**Background**

Households and small cider makers press their own apples and pears. Whole or quartered fruit gives little juice until it has been broken up. We want a hand-cranked fruit crusher that lies across the top of a pail or press basket and drops coarse pulp into it. One person works it, turning with one hand and steadying it with the other. It is a middle-priced product: cost matters, but it must last many seasons.

**Goals**

- Hold at least 6 litres of quartered fruit.
- Tear it into pieces 4 to 10 mm wide; finer pulp clogs press cloths.
- Need no more than 65 N at the handle in steady work.
- Survive an occasional dead stop on a stone with 150 N on the handle.
- Let the hopper come off for washing with one ordinary tool and no loose fasteners.
- Be light enough to carry with a full hopper: 6 kg at most when empty.

**Constraints**

- It must sit on press baskets of 270 to 290 mm outside diameter, and on 5 US gallon pails with rims of 300 to 310 mm, about 370 mm high. It must not slide off either.
- The grip stays at least 30 mm clear of everything fixed, and of the pail, through a full turn.
- With the crank off, it stores within 550 x 400 x 260 mm.
- It works outdoors, wet with acid juice, and is hosed and brushed afterwards. Whatever touches fruit must be suitable for food.
- Volume is 10,000 a year.
- The maker is a light metalwork shop that buys in its moulded parts. Dedicated tools must pay for themselves at this volume, so repeated pieces should be identical. Assembly is by hand with ordinary tools, without shimming or fitting.

## Design

**What the hand and the fruit ask for**

Two torques size the drive. I estimate 9 N m for steady crushing, which a test must confirm. The stall is 150 N on the handle. With a 190 mm crank that is 28.5 N m, and I design for 30.

The crank length is a trade. At 150 mm, steady work takes 9/0.15 = 60 N before friction, which leaves too little under the 65 N limit. At 230 mm the stall rises to 34.5 N m and eats the gears' margin. At 190 mm the hand pushes 9/0.19 = 47 N.

**Getting a slippery quarter of apple to go in**

Smooth rollers are the simplest crusher. Take a piece 35 mm thick and rolls with a 5 mm gap. With wet friction of 0.3, the rolls would have to be almost 700 mm across to draw it in. Rolls of 46 mm would need a friction coefficient of 1.2. So the rollers need teeth.

One toothed roller against a fixed plate would save a shaft and the gears. But the fruit drags on the still side and wants a pusher, and the user's second hand is already holding the machine. I choose two toothed rollers turning inward at equal speed.

Each roller is a stack of six stainless discs, 3 mm thick, at 16 mm pitch. The second stack is the same one turned end for end, which moves its discs by half a pitch. The gap between opposing discs is 8 - 3 = 5 mm, and that sets the pulp. The discs measure about 67 mm over their rounded tips and the shafts stand 51 mm apart, so the discs overlap by about 16 mm. Each disc goes on one hexagon flat further round. Since 60 degrees is one and a third tooth pitches, the teeth bite in turn.

Acetal spacers fill the stack, and their low ribs squeeze the fruit against the opposing teeth with 1.7 mm to spare. A 3 mm stainless comb on each outer side strips the pulp and stops fruit from passing round the outside. Its slots are 9 mm wide, 3 mm clear on each side of a disc.

**Shafts and gears**

The shafts are stainless hexagon bar, 14 mm across flats, so that the bar itself drives every disc and gear without keys. The ends are turned to 11.8 mm journals. An E-clip at the front and an M14 x 1.5 lock nut at the rear clamp each stack, so its discs can't tilt.

The weakest place on the drive shaft is the 9.94 mm hexagon where it enters the crank hub. In a stall, torsion gives 30,000/(0.189 x 9.94³) = 162 MPa. Bending from 158 N at 89.5 mm gives about 138 MPa. Together that is about 310 MPa, against 500 MPa yield for the cold-drawn bar.

Two equal gears of module 3 with 17 teeth give the 51 mm centres. At 20 degrees pressure angle 17 teeth are on the edge of undercutting, so I use 25. Steel gears would be stronger, but they would need cutting and would rust in juice. Glass-filled nylon is moulded to shape. The stall puts 30/0.0255 = 1,180 N on a tooth. I estimate 86 MPa at the worst place, the corners of the bore, against 100 to 110 for wet material. That is a narrow margin for an occasional stall, with heat and weld lines left out, so only a test can show that it holds. The gears are drafted for the mould, so one is turned over and the tapers match.

The bearings are moulded nylon blocks with 12 mm bores and an oil hole. Ball bearings would need seals against juice. In a stall the front drive block carries about 1.4 kN from gear and crank, or 1,400/(11.8 x 20) = 6 MPa. Two blocks stand end to end on each rail and share the middle of three M5 screws. Headed steel sleeves take the screws' preload off the nylon.

**A hopper that stores flat enough and lifts off**

The throat round the rollers is 147 x 105 mm. Carried straight up, it would need 389 mm for 6 litres, far over the storage height. So the walls flare to 302 x 278 mm over 140 mm of height, with an upright lip of 8 mm. The funnel holds 6.3 litres and the lip 0.7.

The walls are 0.8 mm stainless, blanked, folded and polished: two identical end walls and two identical side walls, joined by M4 screws with their round heads inside. The slots for the shafts are open below, so the hopper lifts straight off. Four sprung clamps hold its ledges on the frame. Loosened, they turn aside and stay on their screws.

**Sitting on two sizes of rim**

The frame is two 20 x 20 x 2 mm steel rails, 462 mm long, welded to two 25 x 20 mm cross tubes and powder coated. The worst load, about 460 N on one rail over a 252 mm span, gives 29 N m and about 50 MPa at a screw hole. Threads won't hold in a 2 mm wall, so the rails take M5 rivet nuts.

Rubber feet under the rails keep the rim in place. At 126 mm from the middle they leave a clear circle of 291.7 mm; at 138 mm, 311.5 mm. With the outer places alone, a 270 mm basket could wander 49 mm each way across the rails, against 20 mm at the inner ones. So I fit nuts at both, and the user moves the four feet.

**Holding it down**

The grip's middle is 142 mm outside the front rail, so the machine tips toward the crank at about 29 N. It must be held. A beech bar across the rim gives the free hand a place, 100 mm behind the tipping edge. A stall needs 158 x 142.5/100 = 225 N there, less about 40 N for the machine's own weight. I rate the bar for 200 N down, 160 N sideways and 100 N up for carrying.

**Order of assembly**

1. Weld and coat the frame and the crank; set the rivet nuts, plugs and feet.
2. Clip each shaft, thread its stack on from the rear and tighten the nut. Add the gear from the front, then sleeves and blocks.
3. Lower the drive roller, then the idler beside it; slide the idler into mesh and screw the blocks down.
4. Screw the combs to the side walls, join the four walls and fix the bar from below.
5. Lower the hopper and clamp it. Fit the crank; its M5 screw enters a recess in the shaft.

**Check against the brief**

- Hopper, 6 litres: met, 7.0.
- Pulp, 4 to 10 mm: the disc gap is 5 mm, or 4.3 to 5.7 with the shafts' end play. Pulp itself to be tested.
- Handle force, 65 N: 47 N, and up to 59 N with estimated friction. To be tested.
- Stall at 150 N: to be tested. The estimated margin on the gears is about 1.2.
- Life, many seasons: not shown. Wear of the nylon gears and bearings has to be tested.
- Hopper removal: met, four clamps and an 8 mm spanner.
- Mass, 6 kg: met, 5.2 kg estimated.
- Carrying when full: the bar is rated for 100 N upward; to be tested.
- Rims: met for size and sliding; the crank arm's room and the tipping described below are still open. Baskets of up to 290 mm go between the feet at the inner nuts, with 291.7 mm clear, and pails of up to 310 mm at the outer ones, with 311.5 mm, once the user has moved the feet. A 300 mm pail that has slid 11 mm toward the crank reaches 161 mm from the middle, level with the inner face of the crank arm. The arm has begun to bend outward where it passes the rim, but clears it by only about 0.6 mm, and the shaft's end play can take 0.35 mm of that. So the arm must stand further out, and then be tested.
- Grip clearance, 30 mm: met, about 32 mm at worst, to a 300 mm pail that has slid 11 mm toward the crank, against the feet.
- Storage: met, about 465 x 322 x 226 mm.
- Food contact and washing: to be confirmed. Stainless and acetal meet the fruit, and a full hopper also touches the oiled beech bar; the acetal and the oil still need their declarations, as does the bearings' oil, which can drip into the pail.
- Volume and cost: repeated pieces are identical; not costed. Whether the moulds and press tools pay for themselves at 10,000 a year has to be worked out.

Some weak spots stay open. A stone can bend a comb finger, which yields at roughly 120 N across its tip; the comb must be stiffened, or the buyer asked whether a bent finger is allowed. A stall needs about 185 N on the middle of the bar, and pulling upward against a jam lifts the machine first. A hand that presses less lets it tip off the pail. Since only the user's own push tips it, I have a warning burnt into the top of the bar, in letters 5 mm high on either side of the hand: PRESS DOWN ON THIS BAR, and IF IT JAMS, EASE OFF THE CRANK. A test with users must show that this keeps it on a nearly empty pail. The model has no catch to hold it to the rim: one must be added, unless the buyer, still to be asked, agrees to the warning alone. Pressing 200 N on the very end of the bar can bend a corner of the hopper's ledge by about half a millimetre, so the ledge needs stiffening. The insides of the rails can rust in time, and need wax or zinc.

design.py (build123d, millimetres) builds the pieces and their assembly, and ends with product, the parts list, where each made piece names the folder of its shop programs. Its other words: bodies: what moves as one, the first standing still; joins: how the copies of a body hold; joints: a tree, each at 0 in the pose drawn; holds_by: the pair that keeps a setting, or hand, or load; couples: gears, screws, belts and cables; order: each copy with the way it comes from, and how far; show: about six seconds of the product at work; stands: false if it is held, hung or bolted down; posed: set so for the photo, and falls to its stop; carries: the load of its use; yearly: how many are made in a year; spec: the ratings, loads, sizes and flows of such a product.

FILE: design.py
"""Hand-cranked fruit crusher, 7 litres: two geared rollers of toothed discs under a stainless hopper, on a welded tube frame."""
from math import acos, atan, cos, degrees, hypot, radians, sin, tan

from build123d import *


M4, M5, M8, M14 = 4, 5, 8, 14
M4_HOLE, M5_HOLE, M5_CLOSE_HOLE, M8_HOLE = 4.5, 5.5, 5.3, 8.4
DRAFT, CHAMFER, FILLET = 1, 0.5, 1
RUNNING_PLAY = 0.2

# Frame. Heights count from its top face, the deck
TUBE, TUBE_R = 20, 2.5
TUBE_WALL = 2
RAIL_L, RAIL_Y = 462, 90
CROSS_W, CROSS_X = 25, 86.5
SPAN = 2 * RAIL_Y - TUBE
PAD_W, PAD_L, PAD_T, PAD_R = 18, 40, 5, 2.5
PAD_X = CROSS_X + (CROSS_W - PAD_W) / 2
PLUG_HEAD = 1.5
PLUG_L, PLUG_WALL, PLUG_PLAY = 12, 1.3, 0.6
PLUG_RIB_L, PLUG_RIB_R, PLUG_GRIP = 10, 0.9, 0.6  # tapered ribs, and their press fit in the raw tube
FOOT_D, FOOT_H, FOOT_TAPER, FOOT_X = 18, 10, 1, 126  # a rim of up to 290 goes between the feet
PAIL_FOOT_X = 138  # outer nuts for the same feet: a 5 gallon pail's rim, 300 to 310, goes between them and the rails bear on it
FOOT_FLOOR, FOOT_POCKET_D = 5, 10.5
RIVET_NUT_D, RIVET_NUT_HEAD, RIVET_NUT_L, RIVET_NUT_SLEEVE = 7, 9, 11, 5  # countersunk M5 rivet nut as set

# Gears
MODULE, TEETH, GEAR_W = 3, 17, 20
PRESSURE_ANGLE, BACKLASH = 25, 0.1  # the draft adds 0.4 of backlash
GEAR_CORE_L, GEAR_CORE_W, GEAR_CORE_PCD, GEAR_WEB = 7.5, 2.5, 31.5, 3
GEAR_RELIEF_D = 2  # takes the notch out of each corner of the bore
GEAR_SPACER_L = 4
CENTRES = MODULE * TEETH
SHAFT_X = CENTRES / 2

# Bearing blocks
BORE, AXIS_Z, OIL_D = 12, 9, 3
BLOCK_EAR, BLOCK_BASE, BLOCK_SCREW_PITCH, BLOCK_GAP = 6.5, 8, 50, 0.6
BLOCK_R, BLOCK_HUMP, BLOCK_SHOULDER, BLOCK_FILLET = 10, 24, 20, 4  # the hump: its crown, its foot, the angle at which the crown begins, its blend
BLOCK_CORE_L, BLOCK_CORE_W, BLOCK_CORE_H, BLOCK_CORE_X, BLOCK_RIB = 12, 5, 5, 13, 3
BLOCK_SLOT_L, BLOCK_SLOT_W, BLOCK_SLOT_Y = 7, 2.5, 6.7
LIMITER_D, LIMITER_HEAD_D, LIMITER_HEAD = 7, 11, 1  # headed steel sleeves locate the blocks, and take the screws' preload off the nylon
BLOCK_SCREWS_X = (-BLOCK_SCREW_PITCH, 0, BLOCK_SCREW_PITCH)

# Rollers
HEX = 14
HEX_BORE = HEX + RUNNING_PLAY
DISCS, DISC_PITCH, DISC_T, DISC_STAGGER = 6, 16, 3, 60
DISC_TEETH, DISC_D, DISC_ROOT_D = 8, 69, 42  # to the corners, before they are rounded
TOOTH_HOOK, TOOTH_RELIEF, GULLET_R, BACK_R = 6, 4, 3, 10
SPACER_D, SPACER_ROOT_D, SPACER_HUB_D, SPACER_RIBS, SPACER_RIB = 32, 30, 21, 12, 3
SPACER_CORE_L, SPACER_CORE_W, SPACER_CORE_PCD, SPACER_FLOOR = 8, 3, 22, 2.5
SPACER_L = DISC_PITCH - DISC_T
END_SPACER_L = DISC_PITCH / 2 - DISC_T
ROLLER_L = DISCS * DISC_PITCH + END_SPACER_L
DISCS_AT = [-ROLLER_L / 2 + END_SPACER_L + DISC_T / 2 + i * DISC_PITCH for i in range(DISCS)]

# Shafts. Lengths count from the middle of the frame, toward the crank
JOURNAL = BORE - RUNNING_PLAY
SHAFT_END, DRIVE_END = RAIL_Y + TUBE / 2, 171
END_PLAY = 0.7  # of the shaft between its blocks
CLIP_D, CLIP_T, CLIP_MOUTH, GROOVE_D, GROOVE_W = 23, 1.3, 10.5, 12, 1.35  # E-clip DIN 6799, size 12, and its groove
CLIP_AT = ROLLER_L / 2 + GEAR_SPACER_L  # the nut stands as far behind the middle, and clamps the stack against the clip
THREAD_PITCH, THREAD_RELIEF = 1.5, 2
HEX_FROM = THREAD_RELIEF - CLIP_AT
HEX_TO = CLIP_AT + CLIP_T + GEAR_W + RUNNING_PLAY  # the thread ends as far behind the middle
GEAR_AT = HEX_TO - (GEAR_W + RUNNING_PLAY) / 2
SLEEVE_D, SLEEVE_L = 16, (SPAN - END_PLAY) / 2 - HEX_TO
SLEEVE_BORE = BORE + RUNNING_PLAY

# Crank
CRANK_R, CRANK_POSE = 190, -26
HUB_D, HUB_L = 22, 18
HUB_HEX, HUB_PLAY, HUB_LEAD_IN = 10, 0.06, 1  # the hexagon that carries the torque
HUB_SCREW_L, RECESS_W, RECESS_FLOOR = 8, 5.2, 4  # the recess in the shaft, whose floor counts from the axis
ARM_W, ARM_T, ARM_SET_BACK, ARM_SEAT = 20, 6, 4, 7
ARM_KNEE, ARM_ANGLE, ARM_OFFSET, ARM_BEND_R = 28, 20, 25, 15
GRIP_L, GRIP_ROOT_D, GRIP_D, GRIP_END_R = 96, 19, 24, 4
GRIP_BORE, GRIP_CLEARANCE, GRIP_PLAY = 11, 0.4, 1
AXLE_HEAD_D, AXLE_HEAD_H, AXLE_SOCKET = 15, 6, 6
COLLAR_D, COLLAR_T = 20, 2
AXLE_THREAD_L = 19
AXLE_D, AXLE_NECK_D, AXLE_NECK_L = GRIP_BORE - GRIP_CLEARANCE, 7.2, 2
AXLE_SEAT_D, AXLE_SEAT_L = 12, 8  # carries the wide end of the grip's tapered bore
AXLE_L = GRIP_L + GRIP_PLAY - AXLE_HEAD_H

# Hopper. Half widths are inside
RIM_X, RIM_Y, RIM_Z, LIP = 151, 139, 186, 8
THROAT_X, THROAT_Y, KNEE_Z, SKIRT_Z = 73.5, 52.5, 38, 6
SHEET, HEM = 0.8, 4
LIP_LAP = 0.7  # the lips run on past their panels, and meet at the corners
SHAFT_SLOT = SPACER_HUB_D + 4  # open below, so that the hopper lifts off
SHIELD_Z, SHIELD_R = -22, 5  # a tongue between the shafts keeps the pulp out of the gears' mesh
CORNER_FLANGE, BEND_RELIEF = 15, 1
CORNER_SCREW_IN, CORNER_SCREWS_UP = 8.5, (27, 142)
EAR_X, EAR_Z, EAR_R, TAB_LEG = 68, 7, 5.5, 10
LEDGE_L, LEDGE_X = 68, 86
LEDGE_PLAY, LOCATING_PLAY = 1, 0.3  # on each side: across the shafts, and along them
FUNNEL_H = RIM_Z - LIP - KNEE_Z
END_LEAN = degrees(atan((RIM_Y - THROAT_Y) / FUNNEL_H))
SIDE_LEAN = degrees(atan((RIM_X - THROAT_X) / FUNNEL_H))
END_SLOPE = Plane(Pos(0, -THROAT_Y, KNEE_Z) * Rot(90 + END_LEAN, 0, 0))
SIDE_SLOPE = Plane(Rot(0, 0, 90) * Pos(0, -THROAT_X, KNEE_Z) * Rot(90 + SIDE_LEAN, 0, 0))
END_SPREAD = cos(radians(END_LEAN)) * tan(radians(SIDE_LEAN))  # what a panel gains on each side, per mm up its slope
SIDE_SPREAD = cos(radians(SIDE_LEAN)) * tan(radians(END_LEAN))
CORNER_BEND = degrees(acos(END_SLOPE.z_dir.dot(SIDE_SLOPE.z_dir)))

# Combs
COMB_T, COMB_BACK, COMB_ANGLE = 3, 19, 27
COMB_L = 2 * (THROAT_Y - SHEET - LOCATING_PLAY)
COMB_FINGER, COMB_SLOT, COMB_SLOT_L = 35.5, 9, 18.5
COMB_TENON, COMB_TENON_L = 2.6, 22  # at each end, through the end wall
COMB_SCREW_Y, COMB_SCREW_UP = 30, 12

# Hopper clamps
CLAMP_T, CLAMP_W, CLAMP_X, CLAMP_Y = 1, 14, 94, 12
CLAMP_FOOT, CLAMP_RISE, CLAMP_RAMP, CLAMP_R = 5, 50, 1, 4
CLAMP_PRELOAD = 3  # degrees by which the free bow hangs lower than it sits: 0.5 mm and 115 N at the toe

# Wooden bar
BAR_L, BAR_W, BAR_H, BAR_Z = 300, 24, 14, RIM_Z - 4
BAR_TAB_W, BAR_TAB_L, BAR_SCREW_Y = 20, 22, RIM_Y - 16
BAR_SCREW_D, BAR_SCREW_L, BAR_PILOT_D, BAR_PILOT_DEPTH = 4.2, 9.5, 3, 9.5

SIDES, HALF_TURNS, FLIP = (-1, 1), (Rot(0, 0, 0), Rot(0, 0, 180)), Rot(180, 0, 0)
ON_FLOOR = (Align.CENTER, Align.CENTER, Align.MIN)
HANGING = (Align.CENTER, Align.CENTER, Align.MAX)

# The rails' rivet nuts: the origin is in the tube's face, z points out of it
RAIL_NUTS = [Pos(x, 0, TUBE / 2) for x in BLOCK_SCREWS_X] + [Pos(s * x, 0, -TUBE / 2) * FLIP for s in SIDES for x in (FOOT_X, PAIL_FOOT_X)]

# The hopper's screws: the origin is under the head, z points to the head
INSIDE = SIDE_SLOPE.location * Rot(0, 180, 0)
CORNER_SCREWS = [INSIDE * Pos(s * (THROAT_Y + up * SIDE_SPREAD - CORNER_SCREW_IN), up) for s in SIDES for up in CORNER_SCREWS_UP]
COMB_SCREWS = [INSIDE * Pos(s * COMB_SCREW_Y, COMB_SCREW_UP, COMB_T) for s in SIDES]
EAR_SCREWS = [Pos(EAR_X, s * (THROAT_Y - SHEET), EAR_Z) * Rot(s * 90, 0, 0) for s in SIDES]
BAR_SCREW = Pos(0, -BAR_SCREW_Y, BAR_Z - SHEET) * FLIP


def on_circle(d):
    """Picks the vertices of a sketch that lie on this diameter."""
    return lambda v: abs(hypot(v.X, v.Y) - d / 2) < 0.001


def set_back(angle, radius):
    """How far a bend begins before the sharp corner."""
    return radius * tan(radians(angle / 2))


def edge_of(plane, x, y, turn=0):
    """An edge of a sheet that lies on plane: x runs along the edge, y off the sheet, z through it."""
    return Plane(plane.location * Pos(x, y) * Rot(0, 0, turn))


def bent(edge, angle, t, r):
    """Where the leg begins that is bent onto an edge, toward its +z if the angle is positive."""
    centre = Pos(0, 0, t + r if angle > 0 else -r)
    return Plane(edge.location * centre * Rot(angle, 0, 0) * centre.inverse())


def flange(edge, length, angle, leg, t=SHEET, r=SHEET, mitre=0):
    """Bends a leg onto the piece in hand, and gives the leg's far edge."""
    with BuildSketch(Plane(edge.location * Plane.XZ.location)) as section:
        Rectangle(length, t, align=(Align.CENTER, Align.MIN))
    revolve(section.sketch, Axis(edge.from_local_coords((0, 0, t + r if angle > 0 else -r)), edge.x_dir * (1 if angle > 0 else -1)), abs(angle))
    with BuildSketch(bent(edge, angle, t, r)) as outline:
        Trapezoid(length, leg, 90 - mitre, align=(Align.CENTER, Align.MIN))
    extrude(outline.sketch, t)
    return edge_of(bent(edge, angle, t, r), 0, leg)


COMB_ROOT = edge_of(Plane(INSIDE), 0, 0, 180)
COMB_TIPS = edge_of(bent(COMB_ROOT, COMB_ANGLE, COMB_T, COMB_T), 0, COMB_FINGER)
COMB_TENONS = COMB_TIPS.location * Pos(0, -COMB_TENON_L / 2, COMB_T / 2)


def tube(width, length):
    """A length of the frame's tube along x."""
    with BuildPart() as piece:
        with BuildSketch(Plane.YZ):
            RectangleRounded(width, TUBE, TUBE_R)
            RectangleRounded(width - 2 * TUBE_WALL, TUBE - 2 * TUBE_WALL, TUBE_R - TUBE_WALL, mode=Mode.SUBTRACT)
        extrude(amount=length / 2, both=True)
    return piece.part


def make_rail():
    with BuildPart() as rail:
        add(tube(TUBE, RAIL_L))
        with Locations(*RAIL_NUTS):
            CounterSinkHole(RIVET_NUT_D / 2, RIVET_NUT_HEAD / 2, TUBE / 2, 90)
    return rail.part


def make_cross_tube():
    with BuildPart() as cross:
        add(tube(CROSS_W, SPAN))
        with Locations(*[(s * CLAMP_Y, CROSS_X - CLAMP_X) for s in SIDES]):  # pass the clamp screws above, and drain the tube below
            Hole(M5_HOLE / 2)
    return cross.part


def make_clamp_pad():
    with BuildPart() as pad:
        with BuildSketch():
            RectangleRounded(PAD_W, PAD_L, PAD_R)
        extrude(amount=PAD_T)
        with Locations(*[(CLAMP_X - PAD_X, s * CLAMP_Y) for s in SIDES]):
            Hole(M5 / 2)
    return pad.part


def make_tube_plug():
    bore = TUBE - 2 * TUBE_WALL
    shank = bore - PLUG_PLAY
    with BuildPart() as plug:
        with BuildSketch():
            RectangleRounded(TUBE, TUBE, TUBE_R)
        extrude(amount=-PLUG_HEAD, taper=DRAFT)
        with BuildSketch():
            RectangleRounded(shank, shank, TUBE_R)
        extrude(amount=PLUG_L, taper=DRAFT)
        with BuildSketch(Plane.XY.offset(PLUG_L)):
            RectangleRounded(shank - 2 * PLUG_WALL, shank - 2 * PLUG_WALL, TUBE_R - FILLET)
        extrude(amount=-PLUG_L, taper=DRAFT, mode=Mode.SUBTRACT)
        fillet(plug.edges(Select.LAST).group_by(Axis.Z)[0], FILLET / 2)
        with PolarLocations((bore + PLUG_GRIP) / 2 - PLUG_RIB_R, 4), GridLocations(0, bore / 2, 1, 2):
            Cone(PLUG_RIB_R, PLUG_RIB_R / 2, PLUG_RIB_L, align=ON_FLOOR)
    return plug.part


def make_foot():
    with BuildPart() as foot:
        Cone((FOOT_D - FOOT_TAPER) / 2, FOOT_D / 2, FOOT_H, align=ON_FLOOR)
        fillet(foot.edges().sort_by(Axis.Z)[0], FILLET)
        with Locations(FLIP):
            CounterBoreHole(M5_HOLE / 2, FOOT_POCKET_D / 2, FOOT_H - FOOT_FLOOR)
    return foot.part


def make_bearing_block():
    """Two stand end to end and share the screw between them. The closed eye at the outer end takes the spreading force."""
    screws = (-SHAFT_X, BLOCK_SCREW_PITCH - SHAFT_X)
    with BuildPart() as block:
        with BuildSketch(), Locations((screws[0] + BLOCK_GAP / 2, 0)):
            Rectangle(BLOCK_SCREW_PITCH + BLOCK_EAR - BLOCK_GAP / 2, TUBE, align=(Align.MIN, Align.CENTER))
        extrude(amount=TUBE, taper=DRAFT / 2)
        with BuildSketch(Plane.XZ) as front:
            with BuildLine():
                crown = CenterArc((0, AXIS_Z), BLOCK_R, BLOCK_SHOULDER, 180 - 2 * BLOCK_SHOULDER)
                Polyline(crown @ 1, (-BLOCK_HUMP / 2, 0), (BLOCK_HUMP / 2, 0), crown @ 0)
            make_face()
            Rectangle(2 * CENTRES, BLOCK_BASE, align=(Align.CENTER, Align.MIN))
            fillet(front.vertices().group_by(Axis.Y)[1].sort_by(Axis.X)[1:-1], BLOCK_FILLET)
            with Locations((0, AXIS_Z)):
                Circle(BORE / 2, mode=Mode.SUBTRACT)
        extrude(amount=TUBE, both=True, mode=Mode.INTERSECT)
        with BuildSketch():  # cored from below on both sides of the bore and of the screws
            with GridLocations(2 * BLOCK_CORE_X, BLOCK_CORE_W + BLOCK_RIB, 2, 2):
                RectangleRounded(BLOCK_CORE_L, BLOCK_CORE_W, 2 * FILLET)
            with GridLocations(0, 2 * BLOCK_SLOT_Y, 1, 2):
                with Locations((screws[0] + BLOCK_SLOT_L / 2, 0)):
                    Circle(BLOCK_SLOT_W / 2)
                with Locations((screws[1], 0)):
                    SlotOverall(BLOCK_SLOT_L, BLOCK_SLOT_W)
        extrude(amount=BLOCK_CORE_H, taper=DRAFT, mode=Mode.SUBTRACT)
        fillet(block.edges(Select.LAST).group_by(Axis.Z)[-1], FILLET)
        with Locations(*[(x, 0) for x in screws]):
            Hole(LIMITER_D / 2)
        with Locations((0, 0, AXIS_Z + BLOCK_R)):
            CounterSinkHole(OIL_D / 2, OIL_D, BLOCK_R)
    return block.part


def shaft(front, nose):
    """Hexagon bar with a journal at each end, a groove for the clip and a thread for the nut; z points to the crank."""
    with BuildPart() as piece:
        with BuildSketch(Plane.XY.offset(HEX_FROM)):
            RegularPolygon(HEX / 2, 6, major_radius=False)
        extrude(amount=HEX_TO - HEX_FROM)
        with Locations((0, 0, HEX_FROM)):  # a chamfer leads the discs on
            Cone(HEX_BORE / 2, HEX_BORE / 2 + SPAN, SPAN, align=ON_FLOOR, mode=Mode.INTERSECT)
        with Locations((0, 0, CLIP_AT + CLIP_T)):
            Cylinder(HEX, GROOVE_W, align=HANGING, mode=Mode.SUBTRACT)
        with BuildSketch(Plane.XZ) as half:
            for d, start, end in ((JOURNAL, -SHAFT_END, front), (GROOVE_D, -HEX_TO, HEX_TO), (M14, -HEX_TO, -CLIP_AT)):
                with Locations((0, start)):
                    Rectangle(d / 2, end - start, align=Align.MIN)
            for z, size in ((-SHAFT_END, CHAMFER), (-HEX_TO, CHAMFER), (front, nose)):
                chamfer(half.vertices().filter_by_position(Axis.Y, z, z).sort_by(Axis.X)[-1], size)
        revolve(axis=Axis.Z)
    return piece.part


def make_idler_shaft():
    return shaft(SHAFT_END, CHAMFER)


def make_drive_shaft():
    with BuildPart() as drive:
        add(shaft(DRIVE_END, HUB_LEAD_IN))
        with BuildSketch(Plane.XY.offset(DRIVE_END)):
            Circle(JOURNAL)
            RegularPolygon((HUB_HEX - HUB_PLAY) / 2, 6, major_radius=False, rotation=30, mode=Mode.SUBTRACT)
        extrude(amount=-HUB_L, mode=Mode.SUBTRACT)
        with Locations((-RECESS_FLOOR, 0, DRIVE_END - HUB_L / 2)):
            Box(JOURNAL, JOURNAL, RECESS_W, align=(Align.MAX, Align.CENTER, Align.CENTER), mode=Mode.SUBTRACT)
    return drive.part


def hex_hole(relief_d=0):
    """Keys a gear, disc or spacer to the shaft's hexagon."""
    with BuildSketch() as hole:
        RegularPolygon(HEX_BORE / 2, 6, major_radius=False)
        if relief_d:
            with Locations(hole.vertices()):
                Circle(relief_d / 2)
        fillet(hole.vertices(), FILLET / 2)
    return hole.sketch


def make_gear():
    pitch_r = CENTRES / 2
    base_r, tip_r, root_r = pitch_r * cos(radians(PRESSURE_ANGLE)), pitch_r + MODULE, pitch_r - 1.25 * MODULE

    def involute(r):
        return degrees(tan(acos(base_r / r)) - acos(base_r / r))

    half = 90 / TEETH - degrees(BACKLASH / 4 / pitch_r) + involute(pitch_r)
    flank = [Vector(r, 0).rotate(Axis.Z, half - involute(r)) for r in (base_r, (base_r + tip_r) / 2, tip_r)]
    with BuildSketch() as tooth:
        with BuildLine():
            ThreePointArc(*flank)
            Polyline(flank[0], Vector(root_r - MODULE, 0).rotate(Axis.Z, half), (root_r - MODULE, 0))
            Line(flank[2], (flank[2].X, 0))
            mirror(about=Plane.XZ)
        make_face()
    with BuildPart() as gear:
        with BuildSketch() as rim:
            Circle(root_r)
            with PolarLocations(0, TEETH):
                add(tooth.sketch)
            fillet(rim.vertices().filter_by(on_circle(2 * root_r)), 0.4 * MODULE)
        extrude(amount=GEAR_W, taper=DRAFT / 2)
        for z, way in ((0, 1), (GEAR_W, -1)):  # cored under each tooth from both faces; the spokes between tie the hub to the rim
            with BuildSketch(Plane.XY.offset(z)), PolarLocations(GEAR_CORE_PCD / 2, TEETH):
                SlotOverall(GEAR_CORE_L, GEAR_CORE_W)
            extrude(amount=way * (GEAR_W - GEAR_WEB) / 2, taper=DRAFT, mode=Mode.SUBTRACT)
        with BuildSketch(Plane.XY.offset(GEAR_W / 2)):
            add(hex_hole(GEAR_RELIEF_D))
        extrude(amount=GEAR_W / 2, both=True, taper=-DRAFT / 2, mode=Mode.SUBTRACT)
    return gear.part


def make_gear_spacer():
    """Turns in the slot of the hopper's wall, and keeps the gear, or the nut, clear of it."""
    with BuildPart() as ring:
        with BuildSketch():
            Circle(SPACER_HUB_D / 2)
        extrude(amount=GEAR_SPACER_L, taper=DRAFT / 2)
        with BuildSketch(Plane.XY.offset(GEAR_SPACER_L)):
            add(hex_hole())
        extrude(amount=-GEAR_SPACER_L, taper=-DRAFT / 2, mode=Mode.SUBTRACT)
    return ring.part


def make_cutter_disc():
    """Turning clockwise, its hooked teeth drag the fruit in and tear it."""
    pitch = 360 / DISC_TEETH
    tooth = [(DISC_ROOT_D, TOOTH_HOOK, GULLET_R), (DISC_D, 0, DISC_T / 2), (DISC_D - 2 * TOOTH_RELIEF, pitch / 2, BACK_R)]
    with BuildPart() as disc:
        with BuildSketch() as outline:
            Polygon(*[Vector(d / 2, 0).rotate(Axis.Z, angle + i * pitch) for i in range(DISC_TEETH) for d, angle, _ in tooth], align=None)
            for d, _, radius in tooth:
                fillet(outline.vertices().filter_by(on_circle(d)), radius)
            add(hex_hole(), mode=Mode.SUBTRACT)
        extrude(amount=DISC_T / 2, both=True)
    return disc.part


def make_spacer(length=SPACER_L):
    """It squeezes the fruit against the teeth of the other roller; its ribs are low, so that the comb clears them."""
    with BuildPart() as spacer:
        with BuildSketch(Plane.XY.offset(-length / 2)) as section:
            Circle(SPACER_ROOT_D / 2)
            with PolarLocations((SPACER_D - SPACER_RIB) / 2, SPACER_RIBS):
                Circle(SPACER_RIB / 2)
            fillet(section.vertices().filter_by(on_circle(SPACER_ROOT_D)), FILLET)
        extrude(amount=length, taper=DRAFT / 2)
        with BuildSketch(Plane.XY.offset(length / 2)):
            add(hex_hole())
        extrude(amount=-length, taper=-DRAFT / 2, mode=Mode.SUBTRACT)
        with BuildSketch(Plane.XY.offset(-length / 2)), PolarLocations(SPACER_CORE_PCD / 2, 6, 30):
            SlotOverall(SPACER_CORE_L, SPACER_CORE_W, rotation=90)
        extrude(amount=length - SPACER_FLOOR, taper=DRAFT / 2, mode=Mode.SUBTRACT)
    return spacer.part


def make_end_spacer():
    return make_spacer(END_SPACER_L)


def make_front_sleeve():
    """Takes the end thrust; the rear sleeve is the same."""
    with BuildPart() as sleeve:
        Cylinder(SLEEVE_D / 2, SLEEVE_L, align=ON_FLOOR)
        with Locations(FLIP):
            CounterSinkHole(SLEEVE_BORE / 2, SLEEVE_BORE / 2 + CHAMFER, counter_sink_angle=90)
    return sleeve.part

def make_crank_hub():
    """Its hexagon carries the torque. The tip of its screw takes up the play, and keeps it on by the shaft's recess."""
    with BuildPart() as hub:
        Cylinder(HUB_D / 2, HUB_L, align=ON_FLOOR)
        chamfer(hub.edges().filter_by(GeomType.CIRCLE), CHAMFER)
        with BuildSketch():
            RegularPolygon(HUB_HEX / 2, 6, major_radius=False, rotation=30)
        extrude(amount=HUB_L, mode=Mode.SUBTRACT)
        with Locations((0, 0, HUB_L)):
            CounterSinkHole(M5 / 2, HUB_HEX / 2 + HUB_LEAD_IN, counter_sink_angle=90)
        with Locations(Pos(0, 0, HUB_L / 2) * Rot(0, 90, 0)):
            Cylinder(M5 / 2, HUB_D, align=HANGING, mode=Mode.SUBTRACT)
    return hub.part


def make_crank_arm():
    rise = ARM_OFFSET - (2 * ARM_BEND_R + ARM_T) * (1 - cos(radians(ARM_ANGLE)))
    with BuildPart() as arm:
        with Locations((ARM_SEAT, 0)):
            Box(ARM_KNEE - ARM_SEAT, ARM_W, ARM_T, align=(Align.MIN, Align.CENTER, Align.MIN))
        Hole(HUB_D / 2)
        slope = flange(edge_of(Plane.XY, ARM_KNEE, 0, -90), ARM_W, ARM_ANGLE, rise / sin(radians(ARM_ANGLE)), ARM_T, ARM_BEND_R)
        run = ARM_KNEE + (2 * ARM_BEND_R + ARM_T) * sin(radians(ARM_ANGLE)) + rise / tan(radians(ARM_ANGLE))
        eye = flange(slope, ARM_W, -ARM_ANGLE, CRANK_R - run, ARM_T, ARM_BEND_R)
        with Locations(eye):
            Cylinder(ARM_W / 2, ARM_T, align=ON_FLOOR)
            Hole(M8_HOLE / 2)
    return arm.part


def make_grip():
    with BuildPart() as grip:
        Cone(GRIP_ROOT_D / 2, GRIP_D / 2, GRIP_L, align=ON_FLOOR)
        fillet(grip.edges().sort_by(Axis.Z)[-1], GRIP_END_R)
        for z, d in ((0, GRIP_BORE), (GRIP_L - AXLE_HEAD_H, AXLE_HEAD_D + 2 * GRIP_CLEARANCE)):
            with BuildSketch(Plane.XY.offset(z)):
                Circle(d / 2)
            extrude(amount=GRIP_L, taper=-DRAFT / 2, mode=Mode.SUBTRACT)
    return grip.part


def make_grip_axle():
    """A shoulder screw: the nut clamps collar and arm against its shoulder, so the grip stays free."""
    with BuildPart() as axle:
        Cylinder(AXLE_NECK_D / 2, AXLE_NECK_L, align=HANGING)
        with Locations((0, 0, -AXLE_NECK_L)):
            Cylinder(M8 / 2, AXLE_THREAD_L - AXLE_NECK_L, align=HANGING)
        Cylinder(AXLE_D / 2, AXLE_L, align=ON_FLOOR)
        with Locations((0, 0, AXLE_L)):
            Cylinder(AXLE_SEAT_D / 2, AXLE_SEAT_L, align=HANGING)
            Cylinder(AXLE_HEAD_D / 2, AXLE_HEAD_H, align=ON_FLOOR)
        ends = axle.edges().filter_by(GeomType.CIRCLE).sort_by(Axis.Z)
        chamfer([ends[0], ends[-1]], CHAMFER)
        with BuildSketch(Plane.XY.offset(AXLE_L + AXLE_HEAD_H)):
            RegularPolygon(AXLE_SOCKET / 2, 6, major_radius=False)
        extrude(amount=-AXLE_HEAD_H / 2, mode=Mode.SUBTRACT)
    return axle.part


def hopper_wall(slope, lean, half, spread, skirt_l, skirt_z):
    """Starts a wall: sloping panel, hemmed lip and upright skirt. Gives the ends of the panel's slanting edge, and the skirt's lower edge."""
    low, high = (Vector(half + v * spread, v) for v in (set_back(lean, 2 * SHEET), FUNNEL_H / cos(radians(lean)) - set_back(lean, SHEET)))
    with BuildSketch(slope) as panel:
        Polygon((-low.X, low.Y), low, high, (-high.X, high.Y), align=None)
    extrude(panel.sketch, SHEET)
    lip = flange(edge_of(slope, 0, high.Y), 2 * (high.X + LIP_LAP), -lean, LIP - set_back(lean, SHEET) - 2 * SHEET)
    flange(lip, 2 * (high.X + LIP_LAP), 180, HEM)
    return low, high, flange(edge_of(slope, 0, low.Y, 180), skirt_l, lean, KNEE_Z - low.Y - skirt_z)


def make_end_wall():
    """Its corner flanges wrap round the side walls from knee to lip. The bar lies in a notch of its rim, on a tab."""
    wrap = (SHEET / sin(radians(CORNER_BEND)) - set_back(CORNER_BEND, SHEET)) * hypot(1, END_SPREAD)
    notch = Plane.XZ.offset(RIM_Y).location * Pos(0, BAR_Z - 2 * SHEET)
    with BuildPart() as wall:
        low, high, _ = hopper_wall(END_SLOPE, END_LEAN, THROAT_X + wrap, END_SPREAD, 2 * THROAT_X, SKIRT_Z)
        middle = (low + high) / 2
        for s in SIDES:
            corner = edge_of(END_SLOPE, s * middle.X, middle.Y, -s * (90 + degrees(atan(END_SPREAD))))
            flange(corner, (high - low).length - 2 * BEND_RELIEF, -CORNER_BEND, CORNER_FLANGE, mitre=degrees(atan(SIDE_SPREAD)))
        with Locations(notch):
            Box(BAR_W + 2 * LOCATING_PLAY, LIP, 2 * LIP, align=(Align.CENTER, Align.MIN, Align.CENTER), mode=Mode.SUBTRACT)
        flange(Plane(notch), BAR_TAB_W, -90, BAR_TAB_L)
        with BuildSketch(Plane.XZ.offset(THROAT_Y)):
            with Locations(*[(s * SHAFT_X, SKIRT_Z) for s in SIDES]):
                SlotCenterToCenter(2 * (AXIS_Z - SKIRT_Z), SHAFT_SLOT, 90)
        extrude(amount=SHEET, mode=Mode.SUBTRACT)
        with BuildSketch(Plane.XZ.offset(THROAT_Y)):
            with Locations(*[(s * EAR_X, EAR_Z) for s in SIDES]):
                Circle(EAR_R)
            with Locations((0, SKIRT_Z)):
                RectangleRounded(CENTRES - SHAFT_SLOT, 2 * (SKIRT_Z - SHIELD_Z), SHIELD_R)
        extrude(amount=SHEET)
        with Locations(*[turn * COMB_TENONS for turn in HALF_TURNS]):
            Box(2 * RIM_Y, COMB_TENON_L + 2 * LOCATING_PLAY, COMB_T + 2 * LOCATING_PLAY, mode=Mode.SUBTRACT)
        with Locations(*[turn * screw for turn in HALF_TURNS for screw in CORNER_SCREWS + EAR_SCREWS], BAR_SCREW):
            Hole(M4_HOLE / 2, 3 * SHEET)
    return wall.part


def make_side_wall():
    """Its tabs close the corners of the throat. Its ledge lies on the cross tube under the clamps, and a notch locates it on the pad."""
    half, tab = THROAT_Y - 2 * SHEET, KNEE_Z - 2 * SHEET - BEND_RELIEF
    with BuildPart() as wall:
        *_, skirt = hopper_wall(SIDE_SLOPE, SIDE_LEAN, THROAT_Y - SHEET, SIDE_SPREAD, 2 * half, 2 * SHEET)
        flange(skirt, LEDGE_L, 90, LEDGE_X - THROAT_X - 2 * SHEET)
        with BuildSketch(), Locations((PAD_X, 0)):
            RectangleRounded(PAD_W + 2 * LEDGE_PLAY, PAD_L + 2 * LOCATING_PLAY, PAD_R)
        extrude(amount=SHEET, mode=Mode.SUBTRACT)
        for s in SIDES:
            flange(edge_of(skirt, s * half, -tab / 2, -s * 90), tab, -90, TAB_LEG)
        with Locations(*CORNER_SCREWS, *COMB_SCREWS, *EAR_SCREWS):
            Hole(M4_HOLE / 2, COMB_T + 2 * SHEET)
    return wall.part


def make_comb():
    """Guides the fruit onto the roller, closes its outer side and strips the pulp from between its discs.
    Its back is screwed to the side wall, and its end fingers lie in slots of the end walls."""
    with BuildPart() as comb:
        with BuildSketch(Plane(INSIDE)):
            Rectangle(COMB_L, COMB_BACK, align=(Align.CENTER, Align.MIN))
        extrude(amount=COMB_T)
        flange(COMB_ROOT, COMB_L, COMB_ANGLE, COMB_FINGER, COMB_T, COMB_T)
        with Locations(COMB_TENONS):
            Box(COMB_L + 2 * COMB_TENON, COMB_TENON_L, COMB_T)
        with BuildSketch(COMB_TIPS):
            with Locations(*[(y, 0) for y in DISCS_AT]):
                SlotOverall(2 * COMB_SLOT_L, COMB_SLOT, rotation=90)
        extrude(amount=COMB_T, mode=Mode.SUBTRACT)
        with Locations(*COMB_SCREWS):
            Hole(M4_HOLE / 2, COMB_T)
    return comb.part


def make_hopper_clamp():
    """Its foot is screwed to the pad, and its half-round bow springs onto the hopper's ledge. Loosened, it turns aside."""
    with BuildPart() as clamp:
        with BuildSketch():
            Circle(CLAMP_W / 2)
            split(bisect_by=Plane.XZ)
            Rectangle(CLAMP_W, CLAMP_FOOT, align=(Align.CENTER, Align.MIN))
        extrude(amount=CLAMP_T)
        Hole(M5_HOLE / 2)
        ramp = flange(edge_of(Plane.XY, 0, CLAMP_FOOT), CLAMP_W, CLAMP_RISE, CLAMP_RAMP, CLAMP_T, CLAMP_R)
        toe = ramp.origin.Z - CLAMP_R * cos(radians(CLAMP_RISE)) + PAD_T - SHEET
        flange(ramp, CLAMP_W, -90 - CLAMP_RISE, toe, CLAMP_T, CLAMP_R)
    return clamp.part


def make_wooden_bar():
    with BuildPart() as bar:
        with BuildSketch(Plane.YZ):
            RectangleRounded(BAR_W, BAR_H, FILLET, align=(Align.CENTER, Align.MIN))
        extrude(amount=BAR_L / 2, both=True)
        with Locations(*[Pos(s * BAR_SCREW_Y, 0) * FLIP for s in SIDES]):
            Hole(BAR_PILOT_D / 2, BAR_PILOT_DEPTH)
    return bar.part


def make_screw(d, length, head_d, head_h, crown, socket=0):
    """A round head with a hexagon socket, or else with a cross recess."""
    with BuildPart() as screw:
        Cylinder(head_d / 2, head_h, align=ON_FLOOR)
        fillet(screw.edges().sort_by(Axis.Z)[-1], crown)
        Cylinder(d / 2, length, align=HANGING)
        with BuildSketch(Plane.XY.offset(head_h)):
            if socket:
                RegularPolygon(socket / 2, 6, major_radius=False)
            else:
                with PolarLocations(0, 2, angular_range=180):
                    Rectangle(d, d / 5)
        extrude(amount=-0.6 * head_h, mode=Mode.SUBTRACT)
    return screw.part


def make_bolt(d, length, flats, head_h):
    with BuildPart() as bolt:
        with BuildSketch():
            RegularPolygon(flats / 2, 6, major_radius=False)
        extrude(amount=head_h)
        Cylinder(d / 2, length, align=HANGING)
    return bolt.part


def make_lock_nut(d, flats, height, ring):
    with BuildPart() as nut:
        with BuildSketch():
            RegularPolygon(flats / 2, 6, major_radius=False)
        extrude(amount=height)
        Cylinder(flats / 2 - CHAMFER, height + ring, align=ON_FLOOR)
        Hole(d / 2)
    return nut.part


def make_rivet_nut():
    with BuildPart() as nut:
        Cylinder(RIVET_NUT_D / 2, RIVET_NUT_L, align=HANGING)  # once set, its sleeve bulges behind the tube's wall
        Cone(RIVET_NUT_D / 2, RIVET_NUT_HEAD / 2, (RIVET_NUT_HEAD - RIVET_NUT_D) / 2, align=HANGING)
        CounterBoreHole(M5 / 2, M5_CLOSE_HOLE / 2, RIVET_NUT_SLEEVE)
    return nut.part


def make_washer(bore, d, t):
    with BuildPart() as washer:
        Cylinder(d / 2, t, align=ON_FLOOR)
        Hole(bore / 2)
    return washer.part


def make_compression_limiter():
    with BuildPart() as limiter:
        Cylinder(LIMITER_HEAD_D / 2, LIMITER_HEAD, align=ON_FLOOR)
        Cylinder(LIMITER_D / 2, BLOCK_BASE, align=HANGING)
        Hole(M5_CLOSE_HOLE / 2)
    return limiter.part


def make_roller_clip():
    with BuildPart() as clip:
        add(make_washer(GROOVE_D, CLIP_D, CLIP_T))
        Box(CLIP_D, CLIP_MOUTH, CLIP_T, align=(Align.MIN, Align.CENTER, Align.MIN), mode=Mode.SUBTRACT)
    return clip.part


DECK = Pos(0, 0, GRIP_D / 2 - CRANK_R * sin(radians(CRANK_POSE)) - AXIS_Z)
BOTH = [DECK * turn for turn in HALF_TURNS]
DRIVE = DECK * Pos(-SHAFT_X, 0, AXIS_Z) * Rot(90, 0, 0) * Rot(0, 0, CRANK_POSE)
IDLER = DECK * Pos(SHAFT_X, 0, AXIS_Z) * Rot(90, 0, 0) * Rot(0, 0, -CRANK_POSE)
SHAFTS = (DRIVE, IDLER)
STACKS = (DRIVE, IDLER * FLIP)  # end for end, so that the discs interleave and hook inward
GEARS = (DRIVE * Pos(0, 0, GEAR_AT), IDLER * Pos(0, 0, GEAR_AT) * FLIP)  # likewise, so that the drafted teeth bear over their whole width
HUB = DRIVE * Pos(0, 0, DRIVE_END - HUB_L)
ARM = DRIVE * Pos(0, 0, DRIVE_END - ARM_SET_BACK - ARM_T)
AXLE = ARM * Pos(CRANK_R, 0, ARM_OFFSET + ARM_T + COLLAR_T)
RAILS = [DECK * Pos(0, s * RAIL_Y, -TUBE / 2) for s in SIDES]
PLUGS = [turn * Pos(RAIL_L / 2, s * RAIL_Y, -TUBE / 2) * Rot(0, -90, 0) for turn in BOTH for s in SIDES]
FEET = [DECK * Pos(s * FOOT_X, y * RAIL_Y, -TUBE - FOOT_H) for y in SIDES for s in SIDES]
BLOCK_SCREWS = [DECK * Pos(x, s * RAIL_Y, BLOCK_BASE) for s in SIDES for x in BLOCK_SCREWS_X]
CLAMPS = [turn * Pos(CLAMP_X, s * CLAMP_Y, PAD_T) * Rot(0, 0, 90) for turn in BOTH for s in SIDES]
HOPPER_SCREWS = [turn * at for turn in BOTH for at in CORNER_SCREWS + EAR_SCREWS]
HOPPER_NUTS = [at * Pos(0, 0, -2 * SHEET) * FLIP for at in HOPPER_SCREWS]
HOPPER_NUTS += [turn * at * Pos(0, 0, -COMB_T - SHEET) * FLIP for turn in BOTH for at in COMB_SCREWS]

if __name__ == "__main__":
    rail, cross, pad, plug, foot = make_rail(), make_cross_tube(), make_clamp_pad(), make_tube_plug(), make_foot()
    block, gear, disc, spacer, end_spacer = make_bearing_block(), make_gear(), make_cutter_disc(), make_spacer(), make_end_spacer()
    gear_spacer, sleeve, clip, roller_nut = make_gear_spacer(), make_front_sleeve(), make_roller_clip(), make_lock_nut(M14, 21, 12.8, 4.2)
    end_wall, side_wall, comb, clamp = make_end_wall(), make_side_wall(), make_comb(), make_hopper_clamp()
    foot_screw, block_screw, clamp_screw = make_screw(M5, 16, 9.5, 3.7, 2), make_screw(M5, 20, 9.5, 3.7, 2), make_bolt(M5, 10, 8, 3.5)
    hopper_screw, comb_screw = (make_screw(M4, length, 7.6, 2.2, 1.8, socket=2.5) for length in (8, 12))
    hub_screw, bar_screw = make_screw(M5, HUB_SCREW_L, 8.5, 5, 0.5, socket=4), make_bolt(BAR_SCREW_D, BAR_SCREW_L, 7, 2.8)
    limiter, rivet_nut = make_compression_limiter(), make_rivet_nut()
    hopper_nut, grip_nut = make_lock_nut(M4, 7, 3.2, 1.8), make_lock_nut(M8, 13, 6.8, 2.4)
    assembly = Compound(children=[
        *[at * rail for at in RAILS],  # Rail
        *[turn * Pos(CROSS_X, 0, -TUBE / 2) * Rot(0, 0, 90) * cross for turn in BOTH],  # Cross tube
        *[turn * Pos(PAD_X, 0) * pad for turn in BOTH],  # Clamp pad
        *[at * plug for at in PLUGS],  # Tube plug
        *[at * foot for at in FEET],  # Foot
        *[at * Pos(0, 0, FOOT_H - FOOT_FLOOR) * FLIP * foot_screw for at in FEET],  # Foot screw
        *[Pos(0, s * RAIL_Y) * turn * Pos(SHAFT_X, 0) * block for turn in BOTH[::-1] for s in SIDES],  # Bearing block
        *[at * limiter for at in BLOCK_SCREWS],  # Compression limiter
        *[at * Pos(0, 0, LIMITER_HEAD) * block_screw for at in BLOCK_SCREWS],  # Block screw
        *[at * nut * rivet_nut for at in RAILS for nut in RAIL_NUTS],  # Rivet nut
        DRIVE * make_drive_shaft(),  # Drive shaft-1
        IDLER * make_idler_shaft(),  # Idler shaft-1
        *[at * Pos(0, 0, -GEAR_W / 2) * gear for at in GEARS],  # Gear
        *[at * end * Pos(0, 0, ROLLER_L / 2) * gear_spacer for end in (Pos(), FLIP) for at in SHAFTS],  # Gear spacer
        *[at * Pos(0, 0, z) * Rot(0, 0, i * DISC_STAGGER) * disc for at in STACKS for i, z in enumerate(DISCS_AT)],  # Cutter disc
        *[at * Pos(0, 0, z + DISC_PITCH / 2) * spacer for at in STACKS for z in DISCS_AT],  # Spacer
        *[at * Pos(0, 0, (END_SPACER_L - ROLLER_L) / 2) * end_spacer for at in STACKS],  # End spacer
        *[at * Pos(0, 0, CLIP_AT) * clip for at in SHAFTS],  # Roller clip
        *[at * Pos(0, 0, -CLIP_AT) * FLIP * roller_nut for at in SHAFTS],  # Roller nut
        *[at * Pos(0, 0, HEX_TO) * sleeve for at in SHAFTS],  # Front sleeve
        *[at * Pos(0, 0, -HEX_TO - SLEEVE_L) * sleeve for at in SHAFTS],  # Rear sleeve
        HUB * make_crank_hub(),  # Crank hub-1
        HUB * Pos(-RECESS_FLOOR - HUB_SCREW_L, 0, HUB_L / 2) * Rot(0, -90, 0) * hub_screw,  # Hub screw-1
        ARM * make_crank_arm(),  # Crank arm-1
        AXLE * make_grip_axle(),  # Grip axle-1
        AXLE * FLIP * make_washer(M8_HOLE, COLLAR_D, COLLAR_T),  # Grip collar-1
        AXLE * Pos(0, 0, GRIP_PLAY / 2) * make_grip(),  # Grip-1
        AXLE * Pos(0, 0, -COLLAR_T - ARM_T) * FLIP * grip_nut,  # Grip nut-1
        *[turn * end_wall for turn in BOTH],  # End wall
        *[turn * side_wall for turn in BOTH],  # Side wall
        *[turn * comb for turn in BOTH],  # Comb
        *[at * hopper_screw for at in HOPPER_SCREWS],  # Hopper screw
        *[turn * at * comb_screw for turn in BOTH for at in COMB_SCREWS],  # Comb screw
        *[at * hopper_nut for at in HOPPER_NUTS],  # Hopper nut
        *[at * clamp for at in CLAMPS],  # Hopper clamp
        *[at * Pos(0, 0, CLAMP_T) * clamp_screw for at in CLAMPS],  # Clamp screw
        DECK * Pos(0, 0, BAR_Z) * Rot(0, 0, 90) * make_wooden_bar(),  # Wooden bar-1
        *[turn * BAR_SCREW * bar_screw for turn in BOTH],  # Bar screw
    ])


def made(folder, material, finish, **more):
    return {"folder": folder, "material": material, "finish": finish, **more}


def named(piece, first, last):
    return [f"{piece}-{n}" for n in range(first, last + 1)]


def put(copies, way, travel=40):
    return {"put": [copies] if isinstance(copies, str) else copies, "from": list(way), "travel": travel}


def roller(n, shaft_copy, stack):
    """The steps that thread a roller together, clamp it and put its bearing blocks on."""
    return [{"put": [shaft_copy]}, put(f"Roller clip-{n}", Plane(SHAFTS[n - 1]).x_dir * -1),
            *[put(copy, BACK, 180) for copy in (f"Gear spacer-{n}", *stack, f"Gear spacer-{n + 2}", f"Roller nut-{n}", f"Rear sleeve-{n}")],
            *[put(copy, FRONT, 140) for copy in (f"Gear-{n}", f"Front sleeve-{n}", f"Bearing block-{2 * n - 1}")], put(f"Bearing block-{2 * n}", BACK)]


def bolted(screw, nut):
    """The steps that put a screw of the hopper in from inside, and its nut on outside."""
    way = Plane(HOPPER_NUTS[nut - 1]).z_dir
    return [put(screw, -way, 16), put(f"Hopper nut-{nut}", way, 12)]


def hopper_side(n):
    """The steps that screw a comb to its side wall."""
    return [{"put": [f"Side wall-{n}"]}, put(f"Comb-{n}", UP, 200),
            *[step for i in (2 * n - 1, 2 * n) for step in bolted(f"Comb screw-{i}", len(HOPPER_SCREWS) + i)]]


UP, DOWN, FRONT, BACK, LEFT, RIGHT = (0, 0, 1), (0, 0, -1), (0, -1, 0), (0, 1, 0), (-1, 0, 0), (1, 0, 0)
DRIVE_STACK = ["End spacer-1", *[f"{piece}-{i + 1}" for i in range(DISCS) for piece in ("Cutter disc", "Spacer")]]
IDLER_STACK = ["End spacer-2", *[f"{piece}-{DISCS + i + 1}" for i in range(DISCS) for piece in ("Cutter disc", "Spacer")]]
HANDHOLD = [0, 0, DECK.position.Z + BAR_Z + BAR_H / 2]

ON_SHAFT = ("Gear", "Gear spacer", "Roller clip", "Roller nut", "Front sleeve", "Rear sleeve")
STEEL, STAINLESS, NYLON, ACETAL = "mild steel S235", "stainless steel 304", "PA6-GF30", "acetal (POM)"
ARM_STEEL, SPRING_STEEL, GREEN = "structural steel S355", "spring steel", "#4f9a5c paint"
A2 = {"material": STAINLESS, "finish": "stainless steel"}
NUT_THREAD = [{"male": True, "d": M14, "pitch": THREAD_PITCH, "from": [0, 0, -CLIP_AT], "to": [0, 0, -HEX_TO]}]
product = {
    "name": "Hand-cranked fruit crusher, 7 litres",
    "yearly": 10000,
    "pieces": {
        "Rail": made("rail", STEEL, GREEN),
        "Cross tube": made("cross_tube", STEEL, GREEN),
        "Clamp pad": made("clamp_pad", STEEL, GREEN),
        "Tube plug": made("tube_plug", "LDPE", "black plastic"),
        "Foot": made("foot", "rubber EPDM", "black rubber"),
        "Bearing block": made("bearing_block", NYLON, "black plastic"),
        "Drive shaft": made("drive_shaft", STAINLESS, "stainless steel", threads=NUT_THREAD),  # bar cold drawn to C800, 500 MPa yield
        "Idler shaft": made("idler_shaft", STAINLESS, "stainless steel", threads=NUT_THREAD),  # bar cold drawn to C800, 500 MPa yield
        "Gear": made("gear", NYLON, "black plastic"),
        "Gear spacer": made("gear_spacer", ACETAL, "black plastic"),
        "Cutter disc": made("cutter_disc", STAINLESS, "stainless steel"),
        "Spacer": made("spacer", ACETAL, "white plastic"),
        "End spacer": made("end_spacer", ACETAL, "white plastic"),
        "Front sleeve": made("front_sleeve", STAINLESS, "stainless steel"),
        "Rear sleeve": made("front_sleeve", STAINLESS, "stainless steel"),
        "Crank hub": made("crank_hub", STEEL, GREEN),
        "Crank arm": made("crank_arm", ARM_STEEL, GREEN),
        "Grip axle": made("grip_axle", "bolt steel 23MnB4", "zinc steel",
                          threads=[{"male": True, "d": M8, "pitch": 1.25, "from": [0, 0, -AXLE_NECK_L], "to": [0, 0, -AXLE_THREAD_L]}]),
        "Grip": made("grip", "bakelite", "black plastic"),
        "End wall": made("end_wall", STAINLESS, "polished stainless steel"),
        "Side wall": made("side_wall", STAINLESS, "polished stainless steel"),
        "Comb": made("comb", STAINLESS, "stainless steel"),
        "Hopper clamp": made("hopper_clamp", SPRING_STEEL, "zinc steel"),
        "Wooden bar": made("wooden_bar", "beech", "beech"),  # a warning is burnt into its top before it is oiled; no letters are drawn
        "Foot screw": {"bought": "ISO7045 M5x16", **A2},  # with a locking patch
        "Block screw": {"bought": "ISO7045 M5x20", **A2},  # with a locking patch
        "Rivet nut": {"bought": "countersunk rivet nut M5", "grams": 2, **A2,
                      "threads": [{"male": False, "d": M5, "pitch": 0.8, "from": [0, 0, -RIVET_NUT_SLEEVE], "to": [0, 0, -RIVET_NUT_L]}]},
        "Compression limiter": {"bought": "headed compression limiter 5.3 x 7 x 8, head 11 x 1", "grams": 2, **A2},
        "Roller clip": {"bought": "DIN6799 12", **A2},
        "Roller nut": {"bought": "ISO10511 M14x1.5", **A2},  # drawn up snug, to about 1 kN
        "Hub screw": {"bought": "ISO4762 M5x8", **A2},  # with a locking patch
        "Grip collar": {"bought": "hardened washer 8.4 x 20 x 2", "material": "steel C45", "finish": "zinc steel", "grams": 4},
        "Grip nut": {"bought": "ISO7040 M8"},
        "Hopper screw": {"bought": "ISO7380 M4x8", **A2},
        "Comb screw": {"bought": "ISO7380 M4x12", **A2},
        "Hopper nut": {"bought": "ISO10511 M4", **A2},
        "Clamp screw": {"bought": "ISO4017 M5x10", **A2},
        "Bar screw": {"bought": "hexagon head tapping screw ISO 1479 ST4.2 x 9.5", "grams": 2, **A2,
                      "threads": [{"male": True, "d": BAR_SCREW_D, "pitch": -1.4, "from": [0, 0, 0], "to": [0, 0, -BAR_SCREW_L]}]},
    },
    "bodies": {
        "frame": ["Rail-1"],  # with the hopper, which lifts off once its four clamps are loosened and turned aside
        # the sleeves lie loose on their journals, and need not turn with them
        "drive": ["Drive shaft-1", *[f"{piece}-1" for piece in ON_SHAFT], "Gear spacer-3", *DRIVE_STACK,
                  "Crank hub-1", "Hub screw-1", "Crank arm-1", "Grip axle-1", "Grip collar-1", "Grip nut-1"],
        "idler": ["Idler shaft-1", *[f"{piece}-2" for piece in ON_SHAFT], "Gear spacer-4", *IDLER_STACK],
        "grip": ["Grip-1"],
    },
    "joins": [
        *[[r, c, "weld"] for r in named("Rail", 1, 2) for c in named("Cross tube", 1, 2)],  # MIG; no bead is drawn
        *[[f"Clamp pad-{n}", f"Cross tube-{n}", "weld"] for n in (1, 2)],  # along the outer side, and 10 mm along each end, up to the hopper's ledge
        ["Crank arm-1", "Crank hub-1", "weld"],
        *[[f"Tube plug-{n + 1}", f"Rail-{r}", "press"] for n, r in enumerate((1, 2, 2, 1))],
        *[[f"Rivet nut-{n + 1}", f"Rail-{n // len(RAIL_NUTS) + 1}", "crimp"] for n in range(2 * len(RAIL_NUTS))],  # upset behind the wall
    ],
    "joints": [
        {"name": "crank", "type": "hinge", "on": "frame", "moves": "drive", "at": DRIVE.position, "axis": BACK,
         "holds_by": "hand", "posed": True},  # let go, it swings down unless fruit holds the rollers
        {"name": "idler", "type": "hinge", "on": "frame", "moves": "idler", "at": IDLER.position, "axis": BACK},
        {"name": "grip", "type": "hinge", "on": "drive", "moves": "grip", "at": AXLE.position, "axis": BACK},
    ],
    "couples": [{"follows": "idler", "drive": "crank", "ratio": -1, "between": ["Gear-2", "Gear-1"]}],
    "order": [
        {"put": ["Rail-1"]}, put(named("Cross tube", 1, 2), BACK), put("Rail-2", BACK), put(named("Clamp pad", 1, 2), UP),
        *[put(f"Rivet nut-{n + 1}", Plane(at).z_dir) for n, at in enumerate(2 * RAIL_NUTS)],
        put(named("Tube plug", 1, 2), RIGHT), put(named("Tube plug", 3, 4), LEFT),
        put(named("Foot", 1, 4), DOWN), put(named("Foot screw", 1, 4), DOWN),
        {"group": "drive roller", "steps": roller(1, "Drive shaft-1", DRIVE_STACK[::-1])}, put("@drive roller", UP, 80),
        {"group": "idler roller", "steps": roller(2, "Idler shaft-1", IDLER_STACK)},
        {"put": ["@idler roller"], "path": [[3 * MODULE, 0, 0], [0, 0, 80]]},
        put(named("Compression limiter", 1, 6), UP), put(named("Block screw", 1, 6), UP),
        {"group": "hopper", "steps": [
            {"group": "right side", "steps": hopper_side(1)}, {"group": "left side", "steps": hopper_side(2)},
            {"put": ["End wall-1"]}, put("@right side", BACK, 300), put("@left side", BACK, 300), put("End wall-2", BACK, 120),
            *[step for n in range(1, len(HOPPER_SCREWS) + 1) for step in bolted(f"Hopper screw-{n}", n)],
            put("Wooden bar-1", UP),
            *[{"put": [f"Bar screw-{n}"], "path": [[0, 0, -12], [s * BAR_W, s * BAR_W, 0], [0, 0, 40]]} for n, s in ((1, 1), (2, -1))]]},
        put("@hopper", UP, 80),
        put(named("Hopper clamp", 1, 4), UP, 15), put(named("Clamp screw", 1, 4), UP, 18),
        {"group": "crank", "steps": [
            {"put": ["Crank hub-1"]}, put("Crank arm-1", Plane(ARM).x_dir),
            {"group": "handle", "steps": [{"put": ["Grip axle-1"]}, put("Grip-1", BACK, 120), put("Grip collar-1", BACK)]},
            put("@handle", FRONT), put("Grip nut-1", BACK)]},
        put("@crank", FRONT), put("Hub screw-1", -Plane(HUB).x_dir),
    ],
    "show": [{"move": {"crank": 1080, "grip": -1080}, "seconds": 6, "steady": True}],
    "stands": False,  # it lies on the rim of a pail or press, with the crank outside it, and a hand on the bar holds it down
    "carries": [{"on": ["Wooden bar-1"], "newtons": 200}],  # keeps it from tipping toward the crank in a jam
    "spec": {
        "grams": 5200,
        "work": [{"drive": "crank", "by": "arm", "out": "idler", "travel": 360, "newtons": 9000}],
        "loads": [{"joint": "crank", "newton_metres": 30},
                  {"on": "Wooden bar-1", "newtons": 160, "way": RIGHT, "at": HANDHOLD},  # the hand holds against the crank in a jam
                  {"on": "Wooden bar-1", "newtons": 100, "way": UP, "at": HANDHOLD}],  # carried with a full hopper
    },
}
